**Kick-off: electric gripper for collaborative robot arms**

Customers who tend machines with small collaborative arms want an electric parallel two-finger gripper that runs from the arm's own tool supply. They have no compressed air and no room for a separate control box. Plan for 500 a year.

What it must do:
- Open to 50 mm between the fingers, each finger moving 25 mm at 75 mm/s.
- Grip with 60 N at each finger, anywhere on the gripping face.
- Carry a 2 kg part by friction, and keep hold of it if the supply fails.
- Run 30 open-and-close cycles a minute over two shifts, indoors, at 0 to 40 °C.
- Never clamp a hand with more than the 140 N that ISO/TS 15066 allows, since people work beside it.

What it must fit:
- The robot flange is ISO 9409-1-50-4-M6.
- The arm supplies 24 V at 1 A at most and an RS485 link, through a standard eight-pole M8 cordset (IEC 61076-2-104).
- From the flange face to the fingertips it may stand 160 mm. With the fingers fully open it may measure 110 mm along their travel and 80 mm across it.
- It may weigh 1.5 kg, because the arm's payload is small.
- Protection is IP40.

Users change fingers to suit their parts. They must be able to do so at the robot with a hex key, without opening the body.

We will make it in our own machine shop, which works from bar and plate. There is no budget for moulds or casting dies. One fitter assembles each unit, and parts must go together from the bin, without being matched or scraped in.

The designer's answer:

**What the fingers ask for**

I start with the part in the grip. With rubber on steel at a friction of 0.5, two pads at 60 N hold 2 x 60 x 0.5 = 60 N. A 2 kg part weighs 19.6 N, so about 20 m/s² is left for the arm's own moves. The 60 N is enough for a dry part.

The harder load is the lever. The fingers must stand clear of the body, so the grip acts well above whatever guides and drives them. In the layout below, the middle of the pad is 38.5 mm above the line of drive and the fingertip 57.5 mm. That gives each guide 60 x 38.5 = 2.3 N·m in normal use and 3.45 N·m at the tip. The guide has to be long, and it must hold the jaw down as well as up.

**One pinion, two racks**

Both fingers must move equally and oppositely. A screw with left and right threads would do it, but it lies at right angles to an upright motor and needs bevel gears. A pinion between two racks turns about the motor's own axis, so everything stacks on one centre line. The racks also push on opposite sides of the pinion, so their forces form a couple and barely load its bearings.

The pinion has module 0.8 and 24 teeth, 19.2 mm on the pitch circle. A 12 mm pinion would need less torque. It would also bring the two tracks 3.6 mm nearer the middle on each side, and the web between them would shrink from 16 to 8.8 mm. The pinion's upper bearing, 9 mm across, sits in that web.

**Plain tracks, and the play they bring**

Small ball rails would run without play. Their carriages are only about 23 mm long, though, and 3.45 N·m on that length is 150 N at each end. A plain slider 64.5 mm long still has about 59 mm in its track when fully open. The end reactions then act about 39 mm apart, at 88 N each. I choose plain sliders.

The track is L-shaped, with a foot 6.5 mm high under a lip, and is cut straight through the 21 mm guide cover. The cover is milled from 6061, broached and hard anodised. The sliders are stainless 420, with the foot hardened and the five running faces ground. They have 0.04 mm of play, which is meant to let any slider fit any cover. The price is a fingertip that rocks about 0.15 mm each way.

The grip also lies 9.6 mm to one side of the rack's line, which adds 15 N at each end. Friction of 0.1 on all these reactions brings the force at each rack to about 75 N for 60 N at the middle of the pad, and about 81 N for 60 N at the tip.

**Torque in 13 mm of height**

Two racks at 75 N ask 2 x 75 x 9.6 mm = 1.44 N·m of the pinion. A 42 mm square stepper 28 mm long gives 0.25 N·m from a 12 mm stack. Driving directly would take a stack of 69 mm. Even without gears, the gripper would then stand about 185 mm tall, over the 160 mm allowed. A stock gearhead, 27 mm or longer, would fit at about 155 mm, but it carries the part 14 mm farther from the wrist.

So I build a flat planetary stage from three plates: gear case 5 mm, ring gear 5 mm, motor plate 3 mm. At module 0.3, with 18 teeth on the sun, 72 on each planet and 162 in the ring, the ratio is 1 + 162/18 = 10. Three planets fit evenly because (18 + 162)/3 is whole.

With 0.92 for the stage and 0.96 for the rack mesh, the motor gives 0.25 x 10 x 0.92 x 0.96 / (2 x 9.6 mm) = 115 N at each rack. That is 1.5 times the need at mid-pad and 1.4 times at the tip. At 75 mm/s the motor turns at 746 rpm. The stage's gears are 42CrMo4, and its sun and planets are hardened.

**Keeping the part when the power goes**

This drive runs backward easily, so something must hold it. A self-locking worm would, but it wastes at least half its input, and its shaft lies across the pinion's, so the motor would leave the centre line.

I put a bought spring-applied brake on the motor's rear shaft instead, where the torque is smallest. Holding 60 N takes 2 x 60 x 9.6 mm / 10 = 0.115 N·m. The brake has 0.15 N·m, which holds 78 N a jaw. It is 9 mm thick and sets whenever the jaws stand still, before a grip is reported.

**From wrist to tips**

The driver board hangs below the brake on 10 mm spacers. A magnet on the rear shaft, at the mouth of the brake's bore, faces an angle chip on the board, so the stepper runs as a servo and its current limits the grip. Gap filler carries the board's heat into the housing.

From the wrist face up, the board's top is at 20 mm, the motor spans 32 to 60, the gears end at 73 and the cover at 94. The jaw plates and fingers reach 141 mm.

The housing is milled from 6061 billet. It is round at the base, 72 mm across, and 88 x 60 mm at the head, where the gear plates' ears need the length. The flange screws would be buried under the body, so a separate wrist plate goes on the robot first. The gripper drops over it and is held by four M4 screws from the sides.

Each finger is a 3 mm blade with a boss behind it. With 60 N at the tip, the blade bends at 60 x 22.7 / 35 = 39 MPa just above the boss, against about 240 MPa at which 6061-T6 yields. Fatigue isn't shown: the boss is only 13.5 mm wide and its root radius 1 mm, so the peak there has to be worked out against a fatigue strength of about 97 MPa, and the boss widened if it is too high. The pads are 1.5 mm nitrile, die-cut and bonded on. A smooth pad would trap coolant as a film under the part, so six slots 2 mm wide run in from each side to a 5 mm spine and let it out. The same stroke of the die cuts them. One M3 screw holds a finger and two dowels set it square.

**Leads**

Eight short leads run from the M8 connector to a plug under the board, with a service loop. The motor's four leads and the brake's two share a second plug. None of them flexes in use.

**Putting it together**

The fitter works on the upturned cover. The sliders enter from opposite ends, and a stop screw keeps each one in. With both against their stops the racks are timed, and the fitter rocks the carrier until the pinion drops in. Planets, ring gear and motor follow, one mesh at a time, the last two guided by two dowels. Then come brake and board.

The finished head lowers into the housing and fits one way only, because the two dowels between them are unequally placed. The supply plug goes in through a hatch in the base, closed by a lid. For service, the gripper comes off its wrist plate, the same plug comes out through the hatch, and the head lifts off after four screws. The gap filler is then laid anew.

**Check against the brief**

- Opening 50 mm: met, 25 mm a side between stop screw and shut pads.
- 60 N at each finger: met by calculation, 115 N at the rack against about 83 N needed at the worst place, the pad's upper corner.
- 2 kg carried: met by calculation for a dry part held near its centre of mass, 60 N of friction against 19.6 N. For parts still wet with coolant it is open: the slots drain the pads, but their wet friction has to be measured. Without power, 2 kg takes at least 19.6 / (2 x 49) = 0.2.
- 75 mm/s: to be tested, since it depends on the motor's torque at 746 rpm with a quarter of the gripping current.
- 2 kg held without power: to be tested on every unit. The hub's play lets the grip relax to an estimated 49 N, which still holds 49 N of weight.
- 140 N on a hand: missed in one case and not shown in another. Between the fingers, the motor's full torque gives 0.25 x 10 / (2 x 9.6 mm) = 130 N with no friction at all. But a hand between one finger and a fixed object takes the share of both racks, 2 x 83 = 166 N less friction even at the setting that just gives 60 N all over the pad, and the rotor's inertia adds a knock. The driver therefore moves the jaws at a quarter of the gripping current and gives the full grip only at the part's taught width. On the move, the clamp is then 166 / 4 = 42 N. The rotor acts on the jaws like a mass of about 5 kg, which carries 14 N·mm at 75 mm/s. With the 75 N/mm that ISO/TS 15066 gives for a hand, the peak is 42 + √(42² + 2 x 75 x 14) = 104 N, and a test must confirm that it stays under 140 N. The case still missed is a hand that stops a finger against a fixed object just at the taught width: it gets the full grip. How the driver can tell it from the part has to be worked out. Not shown is a hand between the fingers at that width: the rotor's knock adds to the full grip if the current rises before the jaws stand still, so the driver must wait for that.
- 24 V, 1 A: to be tested. I estimate a peak of 0.95 A, which is close. If it proves to be over 1 A, the driver must cap the motor's current further.
- Size: met, at 141 mm tall (160 allowed), 99 mm along the travel when open (110) and 72 mm across (80), without the cordset.
- Mass: met, 1.3 kg of 1.5 kg.
- Flange and cordset: met, with four M6 screws on a 50 mm circle, a 31.5 mm spigot and a 6 mm pin, and an eight-pole M8 plug to IEC 61076-2-104.
- RS485: to be tested, once the board, which is bare in the model, has its circuit.
- IP40: to be tested. The tracks are open on top, but the sliders cover the pinion's opening at both ends of travel and leave gaps well under 1 mm.
- Duty and 0 to 40 °C: to be tested, for heat and for wear of the tracks. The fatigue of the fingers and the small gears has to be worked out.
- Finger change with a hex key: met, one screw each.
- No moulds or casting dies: met, as all made parts are cut from stock. The circuit board is made outside our shop.
- No matched parts: not shown. The tolerances of track, anodic layer and slider have to be worked out to fit within the 0.04 mm of play.
- 500 a year: open until the shop's hours for each unit are worked out.

Three weak spots remain. The small gears run close to their flank limit when the jaws hit something stiff at full speed; that stress has to be worked out for the full duty before release, and the gears widened if it is too high. The brake must be an unusually thin type, so its supplier has to confirm the torque. And with the power off, a trapped part comes free only by pushing each jaw with over 78 N or by unscrewing a finger. A trapped hand needs a quicker way out, and this need is missed: a hand release on the brake, worked from outside without tools and guarded, since it also drops the part. It may make the brake thicker, for which the height has 19 mm to spare. How it reaches through the housing, and what force it takes, has to be worked out.

**Trapped hands and slipping parts**

The model that follows has no hand release on its brake. No gripper may go to a customer until it has one and the clamp at the taught width is also kept under 140 N. None may carry wet parts until the pads' wet friction is measured.

design.py (build123d, millimetres) builds the pieces and their assembly, and ends with product, the parts list, where each made piece names the folder of its shop programs. Its other words: bodies: what moves as one, the first standing still; joins: how the copies of a body hold; joints: a tree, each at 0 in the pose drawn; stops: copies that meet at the end of a range; couples: gears, screws, belts and cables; cables: drawn only; order: each copy with the way it comes from, and how far; show: about six seconds of the product at work; stands: false if it is held, hung or bolted down; mounted: what a wall, door or bench holds; planet: wheels on a carrier; part_of: the larger machine; carries: the load of its use; yearly: how many are made in a year; spec: the ratings, loads, sizes and flows of such a product; drives: what moves each axis; tools: tool points with their payload. Part 1 of 2:

FILE: design.py
"""Electric parallel two-finger gripper: 50 mm stroke, 60 N, 24 V, driver built in.

A stepper turns a 10:1 planetary stage; its pinion moves two rack sliders in opposite directions.
A spring-applied brake on the motor's rear shaft keeps the grip without power.
Names that end in _Z are heights above the wrist face.
"""
import math

from build123d import *


# Threads: pitch and clearance hole; socket screws: the head's diameter and height, and the key
PITCH = {2: 0.4, 2.5: 0.45, 3: 0.5, 4: 0.7}
CLEAR = {2: 2.4, 2.5: 3, 3: 3.4, 6: 6.6}
CAP_HEAD = {2: (3.8, 2, 1.5), 2.5: (4.5, 2.5, 2), 3: (5.5, 3, 2.5)}  # ISO 4762
LOW_HEAD = {4: (7, 2.8, 2.5)}  # DIN 7984
SUNK_HEAD = 2.24  # times the thread's diameter, ISO 10642
SUNK_BELOW = 0.3
RUN_OUT = 3  # pitches drilled beyond a blind thread
LEAD_IN = 0.3
PILOT_PLAY = 0.05
DOWEL_PLAY, DOWEL_GRIP = 0.03, 0.02  # reamed over for the loose end of a dowel, under for the pressed one
CLOSE_PLAY = 0.015  # the loose end of the dowels that set the pads parallel
SEAT_GRIP, SEAT_PLAY = 0.01, 0.01  # M7 for the locating bearing, H7 for the floating one
JOURNAL_GRIP = 0.004  # k5
GLUE_PLAY = 0.04
PRESS = 0.03

# Ratings
STROKE = 50
TRAVEL = STROKE / 2
GRIP_N, RACK_N = 60, 115
PAYLOAD_KG = 2

# Housing, outside
BASE_D, BASE_H = 72, 29
HEAD_L, HEAD_W, HEAD_R = 88, 60, 16
SEAM_Z = 73
NECK_H = 6  # the hollow curve in which the shoulders leave the base
FULLNESS = (6.5, 1.8, 7, 2.2)  # how early length, width, corner radius and flat sides reach the head's
END_ARC, SIDE_ARC = 20, 38  # half angles of the base's arcs that flatten into the head's faces
BLEND_SECTIONS = 32
SEAM_BREAK = 0.2
LAMP_D, LAMP_Z = 3, 20
RECESS_D = 7.5  # for the screw heads, in base and cover
SIDE_SCREW_X, SIDE_SCREW_Z = 26, 10
SIDE_HOLE_D, SIDE_GRIP, SIDE_SCREW_L = 4.3, 4, 10  # each screw clamps a wall as thick as its diameter

# Housing, inside
ROOM_L, ROOM_W, LEDGE_Z = 60, 56, 17
BAY_L, BAY_W, BAY_R, BAY_DEPTH = 78, 30, 9, 17
HATCH_L, HATCH_W, HATCH_R = 38, 42, 4.5
NOTCH_W, NOTCH_R = 13.2, 1.6
LID_L, LID_W, LID_R, LID_T, LID_PLAY, TONGUE_ROOT_R = 40, 59, 10, 2, 0.2, 0.5
LID_SCREWS, LID_TAP = [(0, 24.2), (-8, -24.2), (8, -24.2)], 5
LUG_PLAY, LUG_POCKET_R = 0.5, 2.2

# Connector: rear-mounted M8 x 1 plug with eight pins, to IEC 61076-2-104; its flange seats at CONNECTOR_X
CONNECTOR_D, CONNECTOR_PITCH, CONNECTOR_L, CONNECTOR_X, CONNECTOR_Z = 8, 1, 15, 28.5, 12
CONNECTOR_PLAY, CONNECTOR_FLAT, CONNECTOR_FLAT_L = 0.1, 3.5, 6
FLANGE_D, FLANGE_AF, FLANGE_T, POTTING_D, POTTING_L = 10, 9, 2, 7.5, 5
MOUTH_D, MOUTH_DEPTH, CONTACT_D, CONTACT_L, CONTACT_PCD, MOUTH_KEY = 5.6, 6, 0.6, 4, 3.4, 0.8
SET_SCREW_X, SET_SCREW_L = 31.5, 3

# Wrist plate, to ISO 9409-1-50-4-M6
SKIRT_D, SKIRT_PLAY, WRIST_T = 67, 0.15, 5
SPIGOT_D, SPIGOT_H = 31.5, 3
SPIGOT_PLAY = 0.02
WRIST_PCD, WRIST_PIN_D = 50, 6
WRIST_SINK_D, WRIST_RELIEF_D, WRIST_SINK = 13.7, 14, 0.2  # for the largest ISO 10642 M6 head
WRIST_CHAMFER = 0.5
LUG_SPAN, LUG_L, LUG_W, LUG_H, LUG_R = 28, 8, 6, 9, 1.8
LUG_Y = (LUG_SPAN - LUG_W) / 2
SIDE_SCREW_Y = LUG_SPAN / 2 + SIDE_GRIP

# Guide cover
COVER_H, COVER_R = 21, 10
TRACK_IN, TRACK_OUT, FOOT_OUT = 8, 14.5, 19  # from the middle plane
TRACK_FLOOR, FOOT_H, LIP_BREAK = 6, 6.5, 0.4
COVER_SCREW_X, COVER_SCREW_Y, COVER_RECESS = 25.5, 21.8, 3.5
COVER_TAP = 9
COVER_DOWELS, COVER_DOWEL_D, COVER_DOWEL_L = [(33, -22), (-36, 22)], 3, 10  # unequal, so that the head fits one way only
DOWEL_ROOM = 1  # depth beyond a dowel's end
STOP_X, STOP_Y, STOP_THREAD, STOP_L = 17, -16, 3, 8
PILOT_D, PILOT_H, PILOT_ROOM = 37, 2, 0.2
PINION_ROOM_D = 22

# Slider and rack
# Each slider is ground on all five running faces and has 0.04 of play across its anodised track: a fingertip rocks 0.15 each way.
SLIDE_PLAY = 0.02
SLIDER_X, SLIDER_L, SLIDER_H, SLIDER_R, SLIDER_STEP, NOSE_R = -15, 64.5, 15.5, 2, 0.7, 1.5
REBATE_L, REBATE_H, REBATE_R, REBATE_Y = 52, 9, 3.5, 10.8
GROOVE_L, GROOVE_W, GROOVE_DEPTH = TRAVEL + STOP_THREAD + 0.5, 3.4, 2.5
RACK_MODULE, PINION_TEETH, RACK_GAPS = 0.8, 24, 15
RACK_L, RACK_W, RACK_T, RACK_UP = 49, 6, 4, 4.5
RACK_PLAY = 0.1
TOOTH_LEAD_IN = 0.5  # on the ends of teeth that slide into mesh
RACK_SCREW_X, RACK_RECESS_D, RACK_RECESS = (RACK_L - RACK_W) / 2, 4.2, 2.2
PRESSURE_ANGLE, BACKLASH = 20, 0.03
PINION_R = RACK_MODULE * PINION_TEETH / 2
RACK_PITCH = math.pi * RACK_MODULE
RACK_X = round(TRAVEL / 2 / RACK_PITCH) * RACK_PITCH  # a gap faces the pinion when the jaw is open
RACK_BACK = PINION_R - RACK_MODULE + RACK_T

# Jaw plate, finger and pad; x counts from the blade's inner face
PAD_T = 1.5
PAD_SLOTS, PAD_SLOT_W, PAD_SLOT_PITCH, PAD_SPINE = 6, 2, 6, 5  # on each side of the spine
JAW_X = TRAVEL + PAD_T
JAW_L, JAW_T, JAW_H, JAW_R, PEDESTAL_W = 17.5, 5.5, 8.5, 1, 14
JAW_SCREW_Y, JAW_SCREW_X, JAW_SCREW_PITCH = -(TRACK_IN + TRACK_OUT) / 2, 10, 8
JAW_SCREWS = [(JAW_SCREW_X + side * JAW_SCREW_PITCH / 2, JAW_SCREW_Y) for side in (-1, 1)]
JAW_TAP, JAW_DOWEL_D, JAW_DOWEL_L = 5.5, 2.5, 6
JAW_DOWELS = [(2.3, JAW_SCREW_Y), (JAW_SCREW_X, JAW_SCREW_Y)]
BLADE_W, BLADE_H, BLADE_T, BLADE_R = 23.5, 38, 3, 8
BOSS_L, BOSS_W, BOSS_H, BOSS_SLOPE = 14, 13.5, 9, 30
FINGER_EDGE_R, ROOT_R = 0.8, 1
FINGER_SCREW_X, FINGER_RECESS_D = 7.5, 6
FINGER_SEAT = 6
FINGER_DOWELS, FINGER_DOWEL_D, FINGER_DOWEL_L = [(3.5, -3.8), (3.5, 3.8)], 2.5, 8

# Planetary stage. It is built flat, in the 13 between motor and cover; a stock NEMA 17 gearhead is 27 long or more.
MODULE, SUN_TEETH, PLANET_TEETH, PLANETS = 0.3, 18, 72, 3
RING_TEETH = SUN_TEETH + 2 * PLANET_TEETH
RATIO = 1 + RING_TEETH / SUN_TEETH
ORBIT_R = MODULE * (SUN_TEETH + PLANET_TEETH) / 2
GEARBOX_D, CASE_T, RING_T, MOTOR_PLATE_T = 55, 5, 5, 3
EAR_L, EAR_W, EAR_R, EAR_ROOT_R = 70, 26, 4, 5.5
EAR_SCREW_X, EAR_SCREW_Y, EAR_TAP = 30.5, 4, 8
CASE_DOWEL_X, CASE_DOWEL_Y, CASE_DOWEL_D, CASE_DOWEL_L, CASE_DOWEL_UP, CLOCKING_PLAY = 27.5, 9.5, 3, 16, 3, 0.1
CASE_BOSS_D, CASE_BOSS_H, CASE_HOLE_D = 21, 5.8, 14
STOP_RECESS_D, STOP_RECESS, PLANET_ROOM_D, PLANET_ROOM_H = 6.2, 3.3, 52, 0.5
CARRIER_D, CARRIER_T, CARRIER_HUB_D, CARRIER_H = 38, 3.5, 10.4, 5.7  # the pins stand over 1.5 diameters inside the rim
CARRIER_ROOM_D, CARRIER_ROOM_H = CARRIER_D + 0.8, 3.9
PLANET_W, PLANET_HUB_D, PLANET_L = 4, 5, 4.8
PLANET_PIN_D, PLANET_PIN_L, PLANET_PLAY, PIN_GRIP = 3, 8, 0.04, 0.015  # 0.03 of play is left on the largest m6 pin
SUN_W = 5

# Pinion shaft and its bearings: bore, outside, width, inner ring's shoulder
LOWER_BEARING = (8, 16, 5, 10.6)  # 688
UPPER_BEARING = (4, 9, 4, 5.6)  # 684
PINION_W, SHAFT_FLATS, LOWER_COLLAR_D, UPPER_COLLAR_D, UPPER_COLLAR_H = 7, 6.5, 10, 5.4, 0.5
END_PLAY, RELIEF_D, RELIEF_H = 0.1, 7, 0.4

# Motor, to NEMA 17, and encoder
MOTOR_W, MOTOR_L, MOTOR_BELL, BELL_CORNER, STACK_CORNER = 42, 28, 8, 4.5, 6.5
MOTOR_HOLES, MOTOR_TAP, MOTOR_REAR_TAP, MOTOR_PILOT_D, MOTOR_PILOT_H = 31, 4.5, 7, 22, 2
MOTOR_SHAFT_D, MOTOR_SHAFT_L, MOTOR_FLAT, MOTOR_TAIL, MOTOR_EYE_D = 5, 7.5, 2, 7, 9
STUB_D, STUB_FLAT = 3, 1.2  # the shaft's front end, under the sun
MOTOR_BEARING = (5, 16, 5, 8.5)  # 625
MOTOR_BEARING_SEATS = (2 - MOTOR_L, -MOTOR_BEARING[2])
ROTOR_D, AIR_GAP = 26, 0.2
GROMMET, GROMMET_UP = (1.2, 9, 4), 5
MAGNET_D, MAGNET_H, MAGNET_UP = 6, 2.5, 2.2
CAP_D, CAP_H, CAP_SEAT = 8, 5.5, 2

# Power-off brake; its flange has the outline and the holes of NEMA 17
BRAKE_D, BRAKE_L, BRAKE_BORE, BRAKE_FLANGE_T, BRAKE_HOLE_D = 32, 9, 13, 2, 3.2
DISC_D, DISC_T, DISC_ROOM_D = 26, 1.3, 28
HUB_AF, HUB_D, HUB_H, HUB_PLAY, HUB_NECK_D, HUB_L = 9, 12, 3.3, 0.03, 7.5, 5.8
OUTLET, OUTLET_ANGLE, OUTLET_DOWN, OUTLET_PITCH = (2, 3, 2), -26, 7, 1.2  # where the coil's leads leave

# Board and plugs
BOARD_L, BOARD_W, BOARD_T, BOARD_HOLE_D = 58, 52, 1.6, 3.2
SPACER_H, SPACER_AF, SPACER_STUD, SPACER_TAP = 10, 5, 8, 5
HEAT_PAD_L, HEAT_PAD_W, HEAT_PAD_R, HEAT_PAD_X = 7, 20, 3, -23
PH_PITCH, SOCKET_L, SOCKET_H, SOCKET_DEPTH, PLUG_L, PLUG_H = 2, 7.6, 5.5, 4.8, 6.9, 4.3  # JST PH
UPRIGHT_L, UPRIGHT_H = 6.6, 5  # JST PH, top entry
PHASE_POLES, BRAKE_POLES = 4, 2
MOTOR_POLES, MOTOR_SOCKET_X, SUPPLY_POLES, SUPPLY_SOCKET_X = PHASE_POLES + BRAKE_POLES, 24, 8, 2
LOOP_X, LOOP_R = -5, 3  # the supply leads' service loop
CROSSING_X = 12  # where the supply leads pass each other, each at its own y and height
CROSSINGS = [(-4, 10), (-5, 12), (-3, 12), (-2, 11), (0, 12), (3, 12), (3, 10.5), (2, 8.5)]
PHASE_BEND_R = 3.3
LIGHT_PIPE_D, LIGHT_PIPE_L = LAMP_D - PILOT_PLAY, 9
BARB_D, BARB_L, BARB_DEPTHS = LAMP_D + 2 * PRESS, 1, (1.5, 3.5, 5.5)

# Heights
TOP_Z = SEAM_Z + COVER_H
TRACK_Z = SEAM_Z + TRACK_FLOOR
RACK_Z = TRACK_Z + RACK_UP
JAW_Z = TRACK_Z + SLIDER_H
FINGER_Z = JAW_Z + JAW_H
GRIP_Z = FINGER_Z + BLADE_H / 2
CASE_Z = SEAM_Z - CASE_T
RING_Z = CASE_Z - RING_T
MOTOR_Z = RING_Z - MOTOR_PLATE_T
MOTOR_REAR_Z = MOTOR_Z - MOTOR_L
HUB_Z = MOTOR_Z + MOTOR_BEARING_SEATS[0] - HUB_L
DISC_Z = MOTOR_REAR_Z - BRAKE_FLANGE_T - DISC_T
BOARD_TOP_Z = MOTOR_REAR_Z - BRAKE_FLANGE_T - SPACER_H
BOARD_Z = BOARD_TOP_Z - BOARD_T
MAGNET_Z = BOARD_TOP_Z + MAGNET_UP
LOWER_BEARING_Z = SEAM_Z + CASE_BOSS_H - LOWER_BEARING[2]
CARRIER_Z = LOWER_BEARING_Z - CARRIER_H
PINION_Z = RACK_Z - PINION_W / 2
UPPER_BEARING_Z = PINION_Z + PINION_W + UPPER_COLLAR_H
MESH_Z = RING_Z + RING_T / 2
LID_Z = WRIST_T + LID_PLAY
PINION_ROOM_H = UPPER_BEARING_Z - SEAM_Z
UPPER_SEAT_H = PINION_ROOM_H + UPPER_BEARING[2] + END_PLAY

ON = (Align.CENTER, Align.CENTER, Align.MIN)
UNDER = (Align.CENTER, Align.CENTER, Align.MAX)
FLIP = Rot(180, 0, 0)


def four(x, y):
    """The corners of a pattern that is centred on the axis."""
    return [(x, y), (-x, y), (-x, -y), (x, -y)]


COVER_SCREWS = four(COVER_SCREW_X, COVER_SCREW_Y)
EAR_SCREWS = four(EAR_SCREW_X, EAR_SCREW_Y)
CASE_DOWELS = [(CASE_DOWEL_X, CASE_DOWEL_Y), (-CASE_DOWEL_X, CASE_DOWEL_Y)]  # both on one side, so that the drive fits one way only
MOTOR_SCREWS = four(MOTOR_HOLES / 2, MOTOR_HOLES / 2)
WRIST_SCREWS = four(WRIST_PCD / 2 * math.cos(math.pi / 4), WRIST_PCD / 2 * math.sin(math.pi / 4))
WRIST_PIN = (0, WRIST_PCD / 2)
LUGS = four(SIDE_SCREW_X, LUG_Y)
LUG_POCKETS = four(SIDE_SCREW_X, LUG_Y - LUG_PLAY / 2)
STOP_SCREWS = [(STOP_X, STOP_Y), (-STOP_X, -STOP_Y)]
SIDE_SEATS = [Pos(x, y, SIDE_SCREW_Z) * Rot(-math.copysign(90, y), 0, 0) for x, y in four(SIDE_SCREW_X, SIDE_SCREW_Y)]
CONNECTOR_SEAT = Pos(CONNECTOR_X, 0, CONNECTOR_Z) * Rot(0, 90, 0)
LAMP_SEAT = Pos(0, -BASE_D / 2, LAMP_Z) * Rot(90, 0, 0)
BRAKE_OUTLET = Rot(0, 0, OUTLET_ANGLE) * Pos((BRAKE_D + OUTLET[0]) / 2, 0, -OUTLET_DOWN)


# Features that several pieces share

def from_above(points, z):
    return [Pos(x, y, z) for x, y in points]


def from_below(points, z):
    return [Pos(x, y, z) * FLIP for x, y in points]


def drilled(d, depth):
    """A hole down from each current location."""
    Cylinder(d / 2, depth, align=UNDER, mode=Mode.SUBTRACT)


def sunk(d, mouth):
    """A 90 degree countersink on a hole of diameter d."""
    Cone(d / 2, mouth / 2, (mouth - d) / 2, align=UNDER, mode=Mode.SUBTRACT)


def bored(d, depth, lead_in=LEAD_IN):
    """A seat with a lead-in."""
    drilled(d, depth)
    sunk(d, d + 2 * lead_in)


def tapped(d, depth):
    """A blind thread, with the tap drill's run-out under it."""
    drilled(d, depth)
    drilled(d - PITCH[d], depth + RUN_OUT * PITCH[d])


def tooth_lead_in(tip_r, z, way):
    """Chamfers the ends of a gear's teeth at height z; way: 1 on its upper face, -1 on its lower."""
    size = TOOTH_LEAD_IN
    with BuildSketch(Plane.XZ) as corner:
        Polygon((tip_r - size, z), (tip_r + size, z), (tip_r + size, z - 2 * way * size), align=None)
    revolve(corner.sketch, Axis.Z, mode=Mode.SUBTRACT)


def rim(part, d, z):
    """The circular edge of that diameter at that height."""
    return [e for e in part.edges().filter_by(GeomType.CIRCLE) if abs(e.radius - d / 2) < 1e-4 and abs(e.arc_center.Z - z) < 1e-4]


def polar(r, angle):
    return r * math.cos(angle), r * math.sin(angle)


def flank(module, teeth, internal=False):
    """Radius and half angle of an involute tooth from root to tip; of the gap, on an internal gear."""
    pitch, angle = module * teeth / 2, math.radians(PRESSURE_ANGLE)
    root, tip = (pitch - module, pitch + 1.25 * module) if internal else (pitch - 1.25 * module, pitch + module)
    base, thickness = pitch * math.cos(angle), math.pi * module / 2 + (BACKLASH if internal else -BACKLASH)
    start = max(root, base)

    def half(r):
        roll = math.acos(min(base / r, 1))
        return thickness / (2 * pitch) + math.tan(angle) - angle - math.tan(roll) + roll

    return [(r, half(r)) for r in [root] * (root < base) + [start + (tip - start) * k / 4 for k in range(5)]]


def gear_sketch(module, teeth, internal=False):
    """A spur gear with a tooth on +X."""
    side, step = flank(module, teeth, internal), 2 * math.pi / teeth
    (root, root_half), (tip, tip_half) = side[0], side[-1]
    with BuildLine() as tooth:
        for way in (-1, 1):
            points = [polar(r, way * half) for r, half in side]
            Spline(points[-5:])
            if len(points) > 5:
                Line(points[:2])
        ThreePointArc(polar(tip, -tip_half), polar(tip, 0), polar(tip, tip_half))
        ThreePointArc(polar(root, root_half), polar(root, step / 2), polar(root, step - root_half))
    with BuildSketch() as gear:
        make_face([edge.rotate(Axis.Z, 360 * k / teeth) for k in range(teeth) for edge in tooth.edges()])
    return gear.sketch


def blend_points(z):
    """Ends and middles of the eight tangent arcs round the housing at height z."""
    rise = min(max(z, BASE_H), SEAM_Z) - BASE_H
    eased = rise ** 3 / (3 * NECK_H ** 2) if rise < NECK_H else rise - 2 * NECK_H / 3
    left = max(1 - eased / (SEAM_Z - BASE_H - 2 * NECK_H / 3), 0)
    length, width, r = (head + (BASE_D / 2 - head) * left ** power for head, power in zip((HEAD_L / 2, HEAD_W / 2, HEAD_R), FULLNESS))
    end, side = math.radians(END_ARC) * left ** FULLNESS[0], math.radians(SIDE_ARC) * left ** FULLNESS[3]
    end_crown, side_crown = math.tan(end / 2), math.tan(side / 2)
    x = (length - r - end_crown * (width - r)) / (1 - end_crown * side_crown)
    y = width - r - side_crown * x
    corner = [(x + r * math.cos(a), y + r * math.sin(a)) for a in (end, (end + math.pi / 2 - side) / 2, math.pi / 2 - side)]
    half = [*corner, (0, width), *((-u, v) for u, v in reversed(corner)), (-length, 0)]
    return half + [(-u, -v) for u, v in half]


def blend_section(z):
    points = [Vector(x, y, z) for x, y in blend_points(z)]
    edges = []
    for a, middle, b in zip(points[::2], points[1::2], points[2::2] + points[:1]):
        straight = (middle - (a + b) / 2).length < 0.001
        edges.append(Edge.make_line(a, b) if straight else Edge.make_three_point_arc(a, middle, b))
    return Face(Wire(edges))


def blade_sketch():
    """The outline of blade and pad, standing on its lower edge."""
    with BuildSketch() as blade:
        Rectangle(BLADE_W, BLADE_H, align=(Align.CENTER, Align.MIN))
        fillet(blade.vertices().group_by(Axis.Y)[-1], BLADE_R)
    return blade.sketch


def track_points(play=0.0, lip=0.0):
    """The L section of the front track as (y, z) above its floor; with play, the slider's. lip: the chamfer under the track's lip."""
    inner, outer, foot, instep = -TRACK_IN - play, -TRACK_OUT + play, -FOOT_OUT + play, FOOT_H - play
    corner = [(outer, instep + lip), (outer - lip, instep)] if lip else [(outer, instep)]
    return [(inner, play), (inner, SLIDER_H), (outer, SLIDER_H), *corner, (foot, instep), (foot, play)]


def case_sketch():
    """The outline of gear case, ring gear and motor plate: a disc with two ears."""
    with BuildSketch() as flange:
        Circle(GEARBOX_D / 2)
        RectangleRounded(EAR_L, EAR_W, EAR_R)
        fillet([v for v in flange.vertices() if abs(math.hypot(v.X, v.Y) - GEARBOX_D / 2) < 1e-4], EAR_ROOT_R)
    return flange.sketch


def shaft_steps():
    """Diameter and upper end of each step of the pinion shaft, from its lower end."""
    steps = [(LOWER_BEARING[0] + JOURNAL_GRIP, LOWER_BEARING_Z + LOWER_BEARING[2]), (LOWER_COLLAR_D, PINION_Z),
             (2 * (PINION_R + RACK_MODULE), PINION_Z + PINION_W), (UPPER_COLLAR_D, UPPER_BEARING_Z),
             (UPPER_BEARING[0] + JOURNAL_GRIP, UPPER_BEARING_Z + UPPER_BEARING[2])]
    return [(d, z - CARRIER_Z) for d, z in steps]


# Made pieces

def make_housing():
    sections = [blend_section(BASE_H + (SEAM_Z - BASE_H) * k / BLEND_SECTIONS) for k in range(BLEND_SECTIONS + 1)]
    with BuildPart() as housing:
        Cylinder(BASE_D / 2, BASE_H, align=ON, rotation=(0, 0, END_ARC))
        loft(sections)
        chamfer(rim(housing, BASE_D, 0), WRIST_CHAMFER)
        # Room for motor and board, and bays for the gear case's ears
        with BuildSketch(Plane.XY.offset(LEDGE_Z)):
            SlotOverall(ROOM_L, ROOM_W)
        extrude(amount=SEAM_Z, mode=Mode.SUBTRACT)
        with BuildSketch(Plane.XY.offset(SEAM_Z - BAY_DEPTH)):
            RectangleRounded(BAY_L, BAY_W, BAY_R)
        extrude(amount=SEAM_Z, mode=Mode.SUBTRACT)
        # Skirt round the wrist plate, and pockets for its lugs
        with Locations(FLIP):
            bored(SKIRT_D, WRIST_T, WRIST_CHAMFER)
        with BuildSketch(Plane.XY.offset(WRIST_T)):
            with Locations(LUG_POCKETS):
                RectangleRounded(LUG_L + 2 * LUG_PLAY, LUG_W + LUG_PLAY, LUG_POCKET_R)
        extrude(amount=LUG_H + LUG_PLAY, mode=Mode.SUBTRACT)
        shoulder = housing.faces().filter_by(Plane.XY).filter_by_position(Axis.Z, WRIST_T - 0.01, WRIST_T + 0.01)[0]
        chamfer([edge for mouth in shoulder.inner_wires() for edge in mouth.edges()], LEAD_IN)
        # Hatch to the board, with the notch that takes the connector from inside, and the lid's rebate
        with BuildSketch():
            RectangleRounded(HATCH_L, HATCH_W, HATCH_R)
            RectangleRounded(CONNECTOR_X, NOTCH_W, NOTCH_R, align=(Align.MIN, Align.CENTER))
        extrude(amount=LEDGE_Z, mode=Mode.SUBTRACT)
        with BuildSketch():
            RectangleRounded(LID_L + 2 * LID_PLAY, LID_W + 2 * LID_PLAY, LID_R + LID_PLAY)
        extrude(amount=LID_Z + LID_T, mode=Mode.SUBTRACT)
        with Locations(from_below(LID_SCREWS, LID_Z + LID_T)):
            tapped(2.5, LID_TAP)
        # Side screws, connector and lamp
        with Locations(SIDE_SEATS):
            Cylinder(RECESS_D / 2, BASE_D / 2, align=ON, mode=Mode.SUBTRACT)
            drilled(SIDE_HOLE_D, SIDE_SCREW_Y - LUG_Y)
        with Locations(CONNECTOR_SEAT):
            Cylinder((CONNECTOR_D + CONNECTOR_PLAY) / 2, CONNECTOR_L, align=ON, mode=Mode.SUBTRACT)
        with Locations(from_below([(SET_SCREW_X, 0)], WRIST_T)):
            drilled(3, CONNECTOR_Z - WRIST_T)
        with Locations(LAMP_SEAT):
            Hole(LAMP_D / 2, BASE_D / 4)
        # The cover's screws and dowels
        with Locations(from_above(COVER_SCREWS, SEAM_Z)):
            tapped(3, COVER_TAP)
        with Locations(from_above(COVER_DOWELS, SEAM_Z)):
            bored(COVER_DOWEL_D - DOWEL_GRIP, COVER_DOWEL_L / 2 + DOWEL_ROOM)
    return housing.part


def make_guide_cover():
    with BuildPart() as cover:
        with BuildSketch():
            RectangleRounded(HEAD_L, HEAD_W, HEAD_R)
        extrude(amount=COVER_H)
        fillet(cover.edges().group_by(Axis.Z)[-1], COVER_R)
        chamfer(cover.edges().group_by(Axis.Z)[0], SEAM_BREAK)
        # Two L-shaped tracks, at their anodised size; the chamfer under each lip clears the slider's ground corner
        with BuildSketch(Plane.YZ):
            with Locations((0, TRACK_FLOOR)):
                Polygon(track_points(lip=LIP_BREAK), align=None)
            mirror(about=Plane.YZ)
        extrude(amount=HEAD_L, both=True, mode=Mode.SUBTRACT)
        with Locations(from_above(COVER_SCREWS, COVER_H)):
            CounterBoreHole(CLEAR[3] / 2, RECESS_D / 2, COVER_RECESS)
        # Pilot for the gear case, room for the pinion and seat of its upper bearing
        with Locations(FLIP):
            bored(PILOT_D, PILOT_H + PILOT_ROOM)
            drilled(PINION_ROOM_D, PINION_ROOM_H)
            drilled(RELIEF_D, UPPER_SEAT_H + RELIEF_H)
        with Locations(Pos(0, 0, PINION_ROOM_H) * FLIP):
            bored(UPPER_BEARING[1] + SEAT_PLAY, UPPER_SEAT_H - PINION_ROOM_H)
        # Gear case screws, dowels and stop screws
        with Locations(from_below(EAR_SCREWS, 0)):
            tapped(3, EAR_TAP)
        with Locations(from_below(COVER_DOWELS, 0)):
            bored(COVER_DOWEL_D + DOWEL_PLAY, COVER_DOWEL_L / 2 + DOWEL_ROOM)
        with Locations(from_below(CASE_DOWELS, 0)):
            bored(CASE_DOWEL_D + CLOCKING_PLAY, CASE_DOWEL_UP + DOWEL_ROOM)
        with Locations(from_below(STOP_SCREWS, 0)):
            drilled(STOP_THREAD, STOP_L)
    return cover.part


def make_slider():
    """Its origin lies on the track's floor, at the pinion's axis when the jaw is open."""
    with BuildPart() as slider:
        with BuildSketch(Plane.YZ.offset(SLIDER_X)):
            Polygon(track_points(SLIDE_PLAY), align=None)
        extrude(amount=SLIDER_L)
        # The nose is rounded on top and on its inner side
        fillet(slider.edges().filter_by(Axis.Y).group_by(Axis.Z)[-1].sort_by(Axis.X)[-1], SLIDER_R)
        with BuildSketch():
            with Locations((SLIDER_X + SLIDER_L - NOSE_R, -TRACK_IN - SLIDE_PLAY - NOSE_R)):
                Rectangle(2 * NOSE_R, 2 * NOSE_R, align=(Align.MIN, Align.MIN))
                Circle(NOSE_R, mode=Mode.SUBTRACT)
        extrude(amount=SLIDER_H, mode=Mode.SUBTRACT)
        # Only the jaw plate's seat stands above the cover
        with Locations((JAW_X, 0, SLIDER_H)):
            Box(SLIDER_L, HEAD_W, SLIDER_STEP, align=(Align.MAX, Align.CENTER, Align.MAX), mode=Mode.SUBTRACT)
        # A rebate lets the pinion in from below
        with BuildSketch(Plane.XZ):
            with Locations((RACK_X, 0)):
                RectangleRounded(REBATE_L, 2 * REBATE_H, REBATE_R)
        extrude(amount=REBATE_Y, mode=Mode.SUBTRACT)
        # The rack is let into the rebate like a key
        rack_seat = Plane((RACK_X, -RACK_BACK, RACK_UP), x_dir=(1, 0, 0), z_dir=(0, 1, 0))
        with BuildSketch(rack_seat):
            SlotOverall(RACK_L, RACK_W)
        extrude(amount=RACK_BACK, mode=Mode.SUBTRACT)
        chamfer(slider.faces().filter_by(Plane.XZ).sort_by(Axis.Y)[-2].inner_wires()[0].edges(), LEAD_IN)
        with Locations([rack_seat.location * Pos(side * RACK_SCREW_X, 0) for side in (-1, 1)]):
            drilled(2, FOOT_OUT - RACK_BACK)
        # The groove's inner end meets the stop screw when the jaw is open; it is wider and deeper than the screw can reach
        with BuildSketch():
            with Locations((STOP_X - STOP_THREAD / 2, STOP_Y)):
                SlotOverall(GROOVE_L, GROOVE_W, align=(Align.MIN, Align.CENTER))
        extrude(amount=GROOVE_DEPTH, mode=Mode.SUBTRACT)
        with Locations((JAW_X, 0, SLIDER_H)):
            with Locations(JAW_SCREWS):
                tapped(2.5, JAW_TAP)
            with Locations(JAW_DOWELS):
                bored(JAW_DOWEL_D + CLOSE_PLAY, JAW_DOWEL_L / 2 + DOWEL_ROOM)
    return slider.part


def make_rack():
    """Lies on its back, teeth up"""
    slope = math.tan(math.radians(PRESSURE_ANGLE))
    half = (RACK_PITCH / 2 + BACKLASH) / 2
    mouth, floor, root = half + RACK_MODULE * slope, half - 1.25 * RACK_MODULE * slope, RACK_T - 2.25 * RACK_MODULE
    with BuildPart() as rack:
        with BuildSketch():
            SlotOverall(RACK_L - RACK_PLAY, RACK_W - RACK_PLAY)
        extrude(amount=RACK_T)
        chamfer(rack.edges().group_by(Axis.Z)[-1], TOOTH_LEAD_IN)
        with BuildSketch(Plane.XZ):
            with GridLocations(RACK_PITCH, 0, RACK_GAPS, 1):
                Polygon((-floor, root), (floor, root), (mouth, RACK_T), (-mouth, RACK_T), align=None)
        extrude(amount=RACK_W, both=True, mode=Mode.SUBTRACT)
        with Locations((-RACK_SCREW_X, 0, RACK_T), (RACK_SCREW_X, 0, RACK_T)):
            CounterBoreHole(CLEAR[2] / 2, RACK_RECESS_D / 2, RACK_RECESS)
    return rack.part


def make_jaw_plate():
    """Reaches from the slider to the middle plane, where its pedestal carries the finger."""
    with BuildPart() as plate:
        Box(4 * JAW_L, 2 * JAW_L, JAW_T, align=ON)
        with BuildSketch(Plane.XY.offset(JAW_T)):
            with Locations((0, (BOSS_W - PEDESTAL_W) / 2)):
                RectangleRounded(2 * BOSS_L, PEDESTAL_W, FINGER_EDGE_R)
        extrude(amount=JAW_H - JAW_T)
        fillet(plate.faces().filter_by(Plane.XY).sort_by(Axis.Z)[1].inner_wires()[0].edges(), ROOT_R)
        with BuildSketch():
            with Locations((0, -TRACK_OUT)):
                RectangleRounded(JAW_L, TRACK_OUT + BOSS_W / 2, JAW_R, align=(Align.MIN, Align.MIN))
        extrude(amount=JAW_H, mode=Mode.INTERSECT)
        with Locations(from_above(JAW_SCREWS, JAW_T)):
            drilled(CLEAR[2.5], JAW_T)
        # The finger's screw; two dowels clock the finger on the plate, and two the plate on its slider
        with Locations((FINGER_SCREW_X, 0, JAW_H)):
            drilled(3, JAW_H)
        with Locations(from_above(FINGER_DOWELS, JAW_H)):
            bored(FINGER_DOWEL_D - DOWEL_GRIP, JAW_H)
        with Locations(from_below(JAW_DOWELS, 0)):
            bored(JAW_DOWEL_D - DOWEL_GRIP, JAW_DOWEL_L / 2 + DOWEL_ROOM)
    return plate.part


def make_finger():
    """A blade with a sloping boss behind it."""
    outline = Plane.YZ * blade_sketch()
    with BuildPart() as boss:
        with BuildSketch(Plane.XZ):
            Polygon((0, 0), (BOSS_L, 0), (BOSS_L, BOSS_H), (0, BOSS_H + BOSS_L * math.tan(math.radians(BOSS_SLOPE))), align=None)
        extrude(amount=BOSS_W / 2, both=True)
        fillet([e for e in boss.edges() if e.center().X > 1 and e.center().Z > 1], FINGER_EDGE_R)
    with BuildPart() as finger:
        extrude(outline, amount=BLADE_T)
        fillet([e for e in finger.edges().group_by(Axis.X)[-1] if e.center().Z > 1], FINGER_EDGE_R)
        add(boss.part)
        back = finger.faces().filter_by(Plane.YZ).sort_by(Axis.X)[1]
        fillet([e for e in back.edges() if abs(e.center().Y) < BOSS_W / 2 + 0.1 and 1 < e.center().Z < BLADE_H - BLADE_R], ROOT_R)
        with Locations((FINGER_SCREW_X, 0, FINGER_SEAT)):
            Cylinder(FINGER_RECESS_D / 2, BLADE_H, align=ON, mode=Mode.SUBTRACT)
            drilled(CLEAR[3], FINGER_SEAT)
        with Locations(from_below(FINGER_DOWELS, 0)):
            bored(FINGER_DOWEL_D + CLOSE_PLAY, FINGER_DOWEL_L / 2 + DOWEL_ROOM)
    return finger.part


def make_pad():
    """Die-cut in one stroke; slots from both sides let coolant out, and a spine keeps the pad in one piece"""
    outline = blade_sketch()
    with BuildPart() as pad:
        extrude(outline, amount=PAD_T)
        with BuildSketch():
            with Locations((0, BLADE_H / 2)):
                with GridLocations(BLADE_W, PAD_SLOT_PITCH, 2, PAD_SLOTS):
                    Rectangle(BLADE_W - PAD_SPINE, PAD_SLOT_W)
        extrude(amount=PAD_T, mode=Mode.SUBTRACT)
    return pad.part


def make_pinion_shaft():
    """Pinion and both journals in one piece; two flats take the carrier's torque"""
    teeth, steps = gear_sketch(RACK_MODULE, PINION_TEETH), shaft_steps()
    with BuildPart() as shaft:
        start = 0
        for d, end in steps:
            if d > 2 * PINION_R:
                extrude(Plane.XY.offset(start) * teeth, amount=end - start)
                tooth_lead_in(d / 2, end, 1)
            else:
                with Locations((0, 0, start)):
                    Cylinder(d / 2, end - start, align=ON)
            start = end
        chamfer(rim(shaft, steps[0][0], 0) + rim(shaft, *steps[-1]), LEAD_IN)
        with GridLocations(0, SHAFT_FLATS - PILOT_PLAY + LOWER_COLLAR_D, 1, 2):
            Box(LOWER_COLLAR_D, LOWER_COLLAR_D, CARRIER_H, align=ON, mode=Mode.SUBTRACT)
    return shaft.part


def make_gear_case():
    """Carries the pinion's lower bearing, and the two dowels that centre and clock ring gear and motor plate"""
    flange = case_sketch()
    with BuildPart() as case:
        extrude(flange, amount=CASE_T)
        with Locations((0, 0, CASE_T)):
            Cylinder((PILOT_D - PILOT_PLAY) / 2, PILOT_H, align=ON)
            Cylinder(CASE_BOSS_D / 2, CASE_BOSS_H, align=ON)
        chamfer(rim(case, PILOT_D - PILOT_PLAY, CASE_T + PILOT_H) + rim(case, CASE_BOSS_D, CASE_T + CASE_BOSS_H), LEAD_IN)
        with Locations((0, 0, CASE_T + CASE_BOSS_H)):
            bored(LOWER_BEARING[1] - SEAT_GRIP, LOWER_BEARING[2])
            Hole(CASE_HOLE_D / 2)
        # The planets' teeth pass 0.8 under the case, even when their hubs lie on the carrier
        with Locations(FLIP):
            drilled(CARRIER_ROOM_D, CARRIER_ROOM_H)
            drilled(PLANET_ROOM_D, PLANET_ROOM_H)
        with Locations(from_above(STOP_SCREWS, CASE_T)):
            drilled(STOP_RECESS_D, STOP_RECESS)
        with Locations(from_above(CASE_DOWELS, CASE_T)):
            bored(CASE_DOWEL_D - DOWEL_GRIP, CASE_T)
        with Locations(from_above(EAR_SCREWS, CASE_T)):
            drilled(CLEAR[3], CASE_T)
    return case.part


def make_ring_gear():
    """Clamped by its ears between gear case and motor plate, either way up"""
    outline, gaps = case_sketch(), gear_sketch(MODULE, RING_TEETH, internal=True)
    tips = MODULE * (RING_TEETH - 2)
    with BuildPart() as ring:
        extrude(outline, amount=RING_T)
        with Locations(from_above(EAR_SCREWS, RING_T)):
            drilled(CLEAR[3], RING_T)
        with Locations(from_above(CASE_DOWELS, RING_T) + from_below(CASE_DOWELS, 0)):
            bored(CASE_DOWEL_D + DOWEL_PLAY, RING_T)
        with Locations(FLIP, Pos(0, 0, RING_T)):
            sunk(tips - TOOTH_LEAD_IN, tips + 2 * TOOTH_LEAD_IN)
        extrude(gaps, amount=RING_T, mode=Mode.SUBTRACT)
    return ring.part


def make_sun_gear():
    """Hardened; its D bore takes the flat of the motor's shaft"""
    teeth = gear_sketch(MODULE, SUN_TEETH)
    with BuildPart() as sun:
        extrude(teeth, amount=SUN_W)
        tooth_lead_in(MODULE * (SUN_TEETH + 2) / 2, SUN_W, 1)
        with BuildSketch():
            Circle((STUB_D + GLUE_PLAY) / 2)
            with Locations((STUB_FLAT + GLUE_PLAY / 2, 0)):
                Rectangle(STUB_D, STUB_D, align=(Align.MIN, Align.CENTER), mode=Mode.SUBTRACT)
        extrude(amount=SUN_W, mode=Mode.SUBTRACT)
        with Locations(FLIP):
            sunk(2 * STUB_FLAT, STUB_D + 2 * LEAD_IN)
    return sun.part


def make_planet_gear():
    """Hardened; its ground bore runs straight on the pin, in lithium EP grease like the teeth; its hubs are the thrust faces"""
    teeth, hub = gear_sketch(MODULE, PLANET_TEETH), (PLANET_L - PLANET_W) / 2
    with BuildPart() as planet:
        extrude(Plane.XY.offset(hub) * teeth, amount=PLANET_W)
        for z, way in ((hub, -1), (hub + PLANET_W, 1)):
            tooth_lead_in(MODULE * (PLANET_TEETH + 2) / 2, z, way)
        Cylinder(PLANET_HUB_D / 2, PLANET_L, align=ON)
        with Locations(FLIP, Pos(0, 0, PLANET_L)):
            bored(PLANET_PIN_D + PLANET_PLAY, PLANET_L)
    return planet.part


def make_carrier():
    """Pressed onto the pinion shaft's flats, up to the lower bearing"""
    with BuildPart() as carrier:
        Cylinder(CARRIER_D / 2, CARRIER_T, align=ON)
        chamfer(rim(carrier, CARRIER_D, CARRIER_T), LEAD_IN)
        Cylinder(CARRIER_HUB_D / 2, CARRIER_H, align=ON)
        with BuildSketch():
            Circle((LOWER_BEARING[0] - DOWEL_GRIP) / 2)
            Rectangle(CARRIER_D, SHAFT_FLATS, mode=Mode.INTERSECT)
        extrude(amount=CARRIER_H, mode=Mode.SUBTRACT)
        with Locations((0, 0, CARRIER_H)):
            sunk(SHAFT_FLATS - LEAD_IN, LOWER_BEARING[0] + 2 * LEAD_IN)
        with PolarLocations(ORBIT_R, PLANETS):
            with Locations(FLIP):
                bored(PLANET_PIN_D - PIN_GRIP, CARRIER_T)
    return carrier.part


def make_motor_plate():
    """Centres the NEMA 17 pilot on the gear case's dowels; its top is the thrust face of the planets' hubs"""
    outline = case_sketch()
    with BuildPart() as plate:
        extrude(outline, amount=MOTOR_PLATE_T)
        with Locations(FLIP):
            bored(MOTOR_PILOT_D, MOTOR_PLATE_T)
        with Locations(from_above(MOTOR_SCREWS + EAR_SCREWS, MOTOR_PLATE_T)):
            drilled(CLEAR[3], MOTOR_PLATE_T)
        with Locations(from_above(MOTOR_SCREWS, MOTOR_PLATE_T)):
            sunk(CLEAR[3], 3 * SUNK_HEAD + 2 * SUNK_BELOW)
        with Locations(from_above(CASE_DOWELS, MOTOR_PLATE_T)):
            bored(CASE_DOWEL_D + DOWEL_PLAY, MOTOR_PLATE_T)
    return plate.part


def make_magnet_cap():
    """Centres the encoder's magnet on the motor's rear shaft"""
    with BuildPart() as cap:
        Cylinder(CAP_D / 2, CAP_H, align=ON)
        with Locations((0, 0, CAP_H)):
            bored(MOTOR_SHAFT_D + GLUE_PLAY, CAP_H)
        with Locations(FLIP):
            bored(MAGNET_D + GLUE_PLAY, CAP_SEAT)
    return cap.part


def make_wrist_plate():
    """Bolts to a robot flange to ISO 9409-1-50-4-M6; the housing's side screws go into its lugs"""
    with BuildPart() as plate:
        Cylinder((SKIRT_D - SKIRT_PLAY) / 2, WRIST_T, align=ON)
        chamfer(plate.edges().filter_by(GeomType.CIRCLE), WRIST_CHAMFER)
        Cylinder((SPIGOT_D - SPIGOT_PLAY) / 2, SPIGOT_H, align=UNDER)
        chamfer(plate.edges().group_by(Axis.Z)[0], WRIST_CHAMFER)
        with BuildSketch(Plane.XY.offset(WRIST_T)):
            with Locations(LUGS):
                RectangleRounded(LUG_L, LUG_W - PILOT_PLAY, LUG_R)
        extrude(amount=LUG_H)
        chamfer(plate.edges().group_by(Axis.Z)[-1], WRIST_CHAMFER)
        with Locations(SIDE_SEATS):
            drilled(4, SIDE_SCREW_Y)
        with Locations(from_above(WRIST_SCREWS, WRIST_T)):
            drilled(CLEAR[6], WRIST_T)
        # The heads pass reliefs in the lugs and sink below the housing's seat
        with Locations(from_above(WRIST_SCREWS, WRIST_T - WRIST_SINK)):
            Cylinder(WRIST_RELIEF_D / 2, WRIST_SINK + LUG_H, align=ON, mode=Mode.SUBTRACT)
            sunk(CLEAR[6], WRIST_SINK_D)
        with Locations(from_below([WRIST_PIN], 0)):
            bored(WRIST_PIN_D - DOWEL_GRIP, WRIST_T)
    return plate.part


def make_lid():
    """Shuts the hatch under the board, and with its tongue the connector's notch"""
    with BuildPart() as lid:
        with BuildSketch() as outline:
            RectangleRounded(LID_L, LID_W, LID_R)
            RectangleRounded(CONNECTOR_X - LID_PLAY, NOTCH_W - 2 * LID_PLAY, NOTCH_R, align=(Align.MIN, Align.CENTER))
            fillet([v for v in outline.vertices() if abs(v.X - LID_L / 2) < 1e-4 and abs(v.Y) < NOTCH_W], TONGUE_ROOT_R)
        extrude(amount=LID_T)
        with Locations(from_below(LID_SCREWS, 0)):
            drilled(CLEAR[2.5], LID_T)
            sunk(CLEAR[2.5], 2.5 * SUNK_HEAD)
    return lid.part

def make_board():
    """The bare driver board"""
    with BuildPart() as board:
        with BuildSketch():
            SlotOverall(BOARD_L, BOARD_W)
            with Locations(MOTOR_SCREWS):
                Circle(BOARD_HOLE_D / 2, mode=Mode.SUBTRACT)
        extrude(amount=BOARD_T)
    return board.part


# Bought pieces

def make_thermal_pad():
    """A bead of gap filler, laid 3.5 high on the ledge; the board spreads it to whatever gap the motor's length leaves"""
    with BuildPart() as pad:
        with BuildSketch():
            RectangleRounded(HEAT_PAD_L, HEAT_PAD_W, HEAT_PAD_R)
        extrude(amount=BOARD_Z - LEDGE_Z)
    return pad.part


def make_motor_stator():
    """End bells and wound stack, with the front face at z = 0"""
    with BuildPart() as stator:
        for top, length, corner in ((0, MOTOR_L, STACK_CORNER), (0, MOTOR_BELL, BELL_CORNER), (MOTOR_BELL - MOTOR_L, MOTOR_BELL, BELL_CORNER)):
            with BuildSketch(Plane.XY.offset(top)) as square:
                Rectangle(MOTOR_W, MOTOR_W)
                chamfer(square.vertices(), corner)
            extrude(amount=-length)
        Cylinder((MOTOR_PILOT_D - PILOT_PLAY) / 2, MOTOR_PILOT_H, align=ON)
        with Locations((MOTOR_W / 2, 0, GROMMET_UP - MOTOR_L)):
            Box(*GROMMET, align=(Align.MIN, Align.CENTER, Align.CENTER))
        Hole(MOTOR_EYE_D / 2)
        rear, front = MOTOR_BEARING_SEATS
        with Locations((0, 0, front)):
            drilled(ROTOR_D + 2 * AIR_GAP, front - rear - MOTOR_BEARING[2])
        drilled(MOTOR_BEARING[1], -rear)
        with Locations(from_above(MOTOR_SCREWS, 0)):
            drilled(3, MOTOR_TAP)
        with Locations(from_below(MOTOR_SCREWS, -MOTOR_L)):
            drilled(3, MOTOR_REAR_TAP)
    return stator.part


def make_motor_rotor():
    (rear, front), end = MOTOR_BEARING_SEATS, -MOTOR_L - MOTOR_TAIL
    with BuildPart() as rotor:
        with Locations((0, 0, MOTOR_SHAFT_L)):
            Cylinder(STUB_D / 2, SUN_W, align=UNDER)
        with Locations((0, 0, end)):
            Cylinder(MOTOR_SHAFT_D / 2, MOTOR_SHAFT_L - SUN_W - end, align=ON)
        chamfer(rim(rotor, STUB_D, MOTOR_SHAFT_L) + rim(rotor, MOTOR_SHAFT_D, end), LEAD_IN)
        with Locations((0, 0, front)):
            Cylinder(MOTOR_BEARING[3] / 2, front - rear - MOTOR_BEARING[2], align=UNDER)
        with Locations((0, 0, -MOTOR_L / 2)):
            Cylinder(ROTOR_D / 2, MOTOR_L - 2 * MOTOR_BELL)
        # Flats for the sun and for the brake's hub
        with Locations((STUB_FLAT, 0, MOTOR_SHAFT_L)):
            Box(STUB_D, STUB_D, SUN_W, align=(Align.MIN, Align.CENTER, Align.MAX), mode=Mode.SUBTRACT)
        with Locations((MOTOR_FLAT, 0, end)):
            Box(MOTOR_SHAFT_D, MOTOR_SHAFT_D, MOTOR_TAIL, align=(Align.MIN, Align.CENTER, Align.MIN), mode=Mode.SUBTRACT)
    return rotor.part


def make_brake_stator():
    """Flange, armature, springs and coil, with the face that meets the motor at z = 0"""
    with BuildPart() as stator:
        with BuildSketch() as flange:
            Rectangle(MOTOR_W, MOTOR_W)
            chamfer(flange.vertices(), BELL_CORNER)
        extrude(amount=-BRAKE_FLANGE_T)
        Cylinder(BRAKE_D / 2, BRAKE_L, align=UNDER)
        with Locations(BRAKE_OUTLET):
            Box(*OUTLET, align=(Align.MAX, Align.CENTER, Align.CENTER))
        bored(BRAKE_BORE, BRAKE_L)
        with Locations((0, 0, -BRAKE_FLANGE_T)):
            drilled(DISC_ROOM_D, DISC_T)
        with Locations(MOTOR_SCREWS):
            drilled(BRAKE_HOLE_D, BRAKE_FLANGE_T)
    return stator.part


def make_brake_disc():
    """The springs clamp it between armature and flange; it slides on the hub's square"""
    with BuildPart() as disc:
        with BuildSketch():
            Circle(DISC_D / 2)
            Rectangle(HUB_AF + HUB_PLAY, HUB_AF + HUB_PLAY, mode=Mode.SUBTRACT)
        extrude(amount=DISC_T)
    return disc.part


def make_brake_hub():
    """Its D bore takes the flat of the rear shaft, and its neck stops on the bearing's inner ring"""
    with BuildPart() as hub:
        with BuildSketch():
            Rectangle(HUB_AF, HUB_AF)
            Circle(HUB_D / 2, mode=Mode.INTERSECT)
        extrude(amount=HUB_H)
        chamfer(hub.edges().group_by(Axis.Z)[0], LEAD_IN)
        Cylinder(HUB_NECK_D / 2, HUB_L, align=ON)
        with Locations((0, 0, HUB_L)):
            bored(MOTOR_SHAFT_D + GLUE_PLAY, HUB_L)
        with Locations((MOTOR_FLAT + GLUE_PLAY / 2, 0)):
            Box(MOTOR_SHAFT_D / 2 - MOTOR_FLAT, MOTOR_SHAFT_D, HUB_H, align=(Align.MIN, Align.CENTER, Align.MIN))
    return hub.part


def make_sleeve(bore, outside, length):
    with BuildPart() as sleeve:
        Cylinder(outside / 2, length, align=ON)
        chamfer(sleeve.edges().filter_by(GeomType.CIRCLE), LEAD_IN)
        Hole(bore / 2)
    return sleeve.part


def make_inner_ring(bearing):
    bore, _, width, shoulder = bearing
    with BuildPart() as ring:
        Cylinder(shoulder / 2, width, align=ON)
        Hole(bore / 2)
    return ring.part


def make_outer_ring(bearing):
    """With its balls and shields."""
    _, outside, width, shoulder = bearing
    return make_sleeve(shoulder + 0.1, outside, width)


def make_dowel(d, length):
    with BuildPart() as dowel:
        Cylinder(d / 2, length, align=ON)
        chamfer(dowel.edges().filter_by(GeomType.CIRCLE), d / 10)
    return dowel.part


def make_magnet():
    with BuildPart() as magnet:
        Cylinder(MAGNET_D / 2, MAGNET_H, align=ON)
        chamfer(magnet.edges().filter_by(GeomType.CIRCLE), 0.2)
    return magnet.part


def make_cap_screw(d, length, heads=CAP_HEAD):
    head, height, key = heads[d]
    with BuildPart() as screw:
        Cylinder(head / 2, height, align=ON)
        Cylinder(d / 2, length, align=UNDER)
        chamfer(rim(screw, head, height) + rim(screw, d, -length), d / 10)
        with BuildSketch(Plane.XY.offset(height)):
            RegularPolygon(key / 2, 6, major_radius=False)
        extrude(amount=-0.55 * d, mode=Mode.SUBTRACT)
    return screw.part


def make_sunk_screw(d, length, key):
    head = SUNK_HEAD * d
    with BuildPart() as screw:
        Cylinder(d / 2, length, align=UNDER)
        chamfer(rim(screw, d, -length), d / 10)
        Cone(d / 2, head / 2, (head - d) / 2, align=UNDER)
        with BuildSketch():
            RegularPolygon(key / 2, 6, major_radius=False)
        extrude(amount=-0.44 * d, mode=Mode.SUBTRACT)
    return screw.part


def make_set_screw(d, length, key):
    with BuildPart() as screw:
        Cylinder(d / 2, length, align=UNDER)
        chamfer(screw.edges().filter_by(GeomType.CIRCLE), d / 10)
        with BuildSketch():
            RegularPolygon(key / 2, 6, major_radius=False)
        extrude(amount=-0.4 * length, mode=Mode.SUBTRACT)
    return screw.part


def make_spacer():
    with BuildPart() as spacer:
        with BuildSketch():
            RegularPolygon(SPACER_AF / 2, 6, major_radius=False)
        extrude(amount=SPACER_H)
        with Locations((0, 0, SPACER_H)):
            Cylinder(3 / 2, SPACER_STUD, align=ON)
        with Locations(FLIP):
            drilled(3, SPACER_TAP)
    return spacer.part


# Pins 1 to 7 stand in a ring, with the key between 1 and 2, and pin 8 in its centre
CONTACTS = [*(polar(CONTACT_PCD / 2, math.pi - 2 * math.pi * (k - 0.5) / (SUPPLY_POLES - 1)) for k in range(SUPPLY_POLES - 1)), (0, 0)]


def make_connector():
    """Its flange seats at z = 0; seven pins round a centre pin, and a key, stand in the threaded barrel."""
    with BuildPart() as connector:
        Cylinder(CONNECTOR_D / 2, CONNECTOR_L, align=ON)
        chamfer(rim(connector, CONNECTOR_D, CONNECTOR_L), CONNECTOR_PITCH / 2)
        with Locations((0, 0, CONNECTOR_L)):
            drilled(MOUTH_D, MOUTH_DEPTH)
        with Locations((0, 0, CONNECTOR_L - MOUTH_DEPTH)):
            with Locations(CONTACTS):
                Cylinder(CONTACT_D / 2, CONTACT_L, align=ON)
            with Locations((-MOUTH_D / 2, 0)):
                Box(MOUTH_KEY, MOUTH_KEY, MOUTH_DEPTH - 1, align=ON)
        # The barrel's flat, the flange and the potted leads' end
        with Locations((CONNECTOR_FLAT, 0)):
            Box(CONNECTOR_D, CONNECTOR_D, CONNECTOR_FLAT_L, align=(Align.MIN, Align.CENTER, Align.MIN), mode=Mode.SUBTRACT)
        with BuildPart():
            Cylinder(FLANGE_D / 2, FLANGE_T, align=UNDER)
            Box(FLANGE_AF, FLANGE_D, FLANGE_T, align=UNDER, mode=Mode.INTERSECT)
        Cylinder(POTTING_D / 2, FLANGE_T + POTTING_L, align=UNDER)
    return connector.part


def make_light_pipe():
    with BuildPart() as pipe:
        Cylinder(LIGHT_PIPE_D / 2, LIGHT_PIPE_L, align=UNDER)
        chamfer(rim(pipe, LIGHT_PIPE_D, -LIGHT_PIPE_L), LEAD_IN)
        with Locations([(0, 0, -depth) for depth in BARB_DEPTHS]):
            Cone(LIGHT_PIPE_D / 2, BARB_D / 2, BARB_L, align=UNDER)
    return pipe.part


def plug_sketch(poles, height, grip=0.0):
    """A plug's section, with the rib that keys it."""
    with BuildSketch(Plane.YZ) as section:
        with Locations((0, height / 2)):
            Rectangle(PH_PITCH * poles + 1.8 + grip, PLUG_H)
            Rectangle(PH_PITCH, height / 2, align=(Align.CENTER, Align.MIN))
    return section.sketch


def make_socket(poles, length=SOCKET_L, height=SOCKET_H):
    """Stands on z = 0, with its mouth at x = 0."""
    section = plug_sketch(poles, height)
    with BuildPart() as socket:
        Box(length, PH_PITCH * poles + 3.9, height, align=(Align.MAX, Align.CENTER, Align.MIN))
        extrude(section, amount=-SOCKET_DEPTH, mode=Mode.SUBTRACT)
    return socket.part


def make_plug(poles, height=SOCKET_H):
    section = Pos(-SOCKET_DEPTH, 0, 0) * plug_sketch(poles, height, 2 * PRESS)
    with BuildPart() as plug:
        extrude(section, amount=PLUG_L)
    return plug.part


# Places in the product; it stands on the wrist plate's spigot

def point(x, y, z):
    return [x, y, SPIGOT_H + z]


def at(z, x=0, y=0):
    return Pos(*point(x, y, z))


SIDES = [Rot(0, 0, 0), Rot(0, 0, 180)]  # right jaw, left jaw
RACK_PLACE = at(RACK_Z, RACK_X, -RACK_BACK) * Rot(-90, 0, 0)
ORBITS = [Rot(0, 0, 360 * k / PLANETS) * Pos(ORBIT_R, 0, 0) for k in range(PLANETS)]
PLANET_TURNS = [Rot(0, 0, -360 * k / PLANETS * RING_TEETH / PLANET_TEETH) for k in range(PLANETS)]
ROTOR_TURN = Rot(0, 0, 180 / SUN_TEETH)  # a gap of the sun faces the first planet
MOTOR_SOCKET = at(BOARD_TOP_Z + UPRIGHT_L, MOTOR_SOCKET_X + UPRIGHT_H / 2) * Rot(0, -90, 0)
SUPPLY_SOCKET = at(BOARD_Z, SUPPLY_SOCKET_X) * Rot(0, 180, 0)

if __name__ == "__main__":
    slider, rack, jaw_plate, finger, pad = make_slider(), make_rack(), make_jaw_plate(), make_finger(), make_pad()
    planet, planet_pin = make_planet_gear(), make_dowel(PLANET_PIN_D, PLANET_PIN_L)
    motor_inner, motor_outer, spacer = make_inner_ring(MOTOR_BEARING), make_outer_ring(MOTOR_BEARING), make_spacer()
    cover_dowel, jaw_dowel = make_dowel(COVER_DOWEL_D, COVER_DOWEL_L), make_dowel(JAW_DOWEL_D, JAW_DOWEL_L)
    finger_dowel, case_dowel = make_dowel(FINGER_DOWEL_D, FINGER_DOWEL_L), make_dowel(CASE_DOWEL_D, CASE_DOWEL_L)
    m2x6, m3x6, m3x12, m3x20 = make_cap_screw(2, 6), make_cap_screw(3, 6), make_cap_screw(3, 12), make_cap_screw(3, 20)
    side_screw, m3x25, jaw_screw = make_cap_screw(4, SIDE_SCREW_L, LOW_HEAD), make_cap_screw(3, 25), make_cap_screw(2.5, 10)
    lid_screw, motor_screw, stop_screw = make_sunk_screw(2.5, 6, 1.5), make_sunk_screw(3, 6, 2), make_cap_screw(STOP_THREAD, STOP_L)
    assembly = Compound(children=[
        at(0) * make_housing(),  # Housing-1
        at(SEAM_Z) * make_guide_cover(),  # Guide cover-1
        *[at(TOP_Z - COVER_RECESS, *p) * m3x25 for p in COVER_SCREWS],  # Cover screw
        *[at(SEAM_Z - COVER_DOWEL_L / 2, *p) * cover_dowel for p in COVER_DOWELS],  # Cover dowel
        *[at(SEAM_Z, *p) * FLIP * stop_screw for p in STOP_SCREWS],  # Stop screw
        *[side * at(TRACK_Z) * slider for side in SIDES],  # Slider
        *[side * RACK_PLACE * rack for side in SIDES],  # Rack
        *[side * RACK_PLACE * Pos(end * RACK_SCREW_X, 0, RACK_T - RACK_RECESS) * m2x6 for side in SIDES for end in (-1, 1)],  # Rack screw
        *[side * at(JAW_Z, JAW_X) * jaw_plate for side in SIDES],  # Jaw plate
        *[side * at(JAW_Z - JAW_DOWEL_L / 2, JAW_X + x, y) * jaw_dowel for side in SIDES for x, y in JAW_DOWELS],  # Jaw dowel
        *[side * at(JAW_Z + JAW_T, JAW_X + x, y) * jaw_screw for side in SIDES for x, y in JAW_SCREWS],  # Jaw screw
        *[side * at(FINGER_Z, JAW_X) * finger for side in SIDES],  # Finger
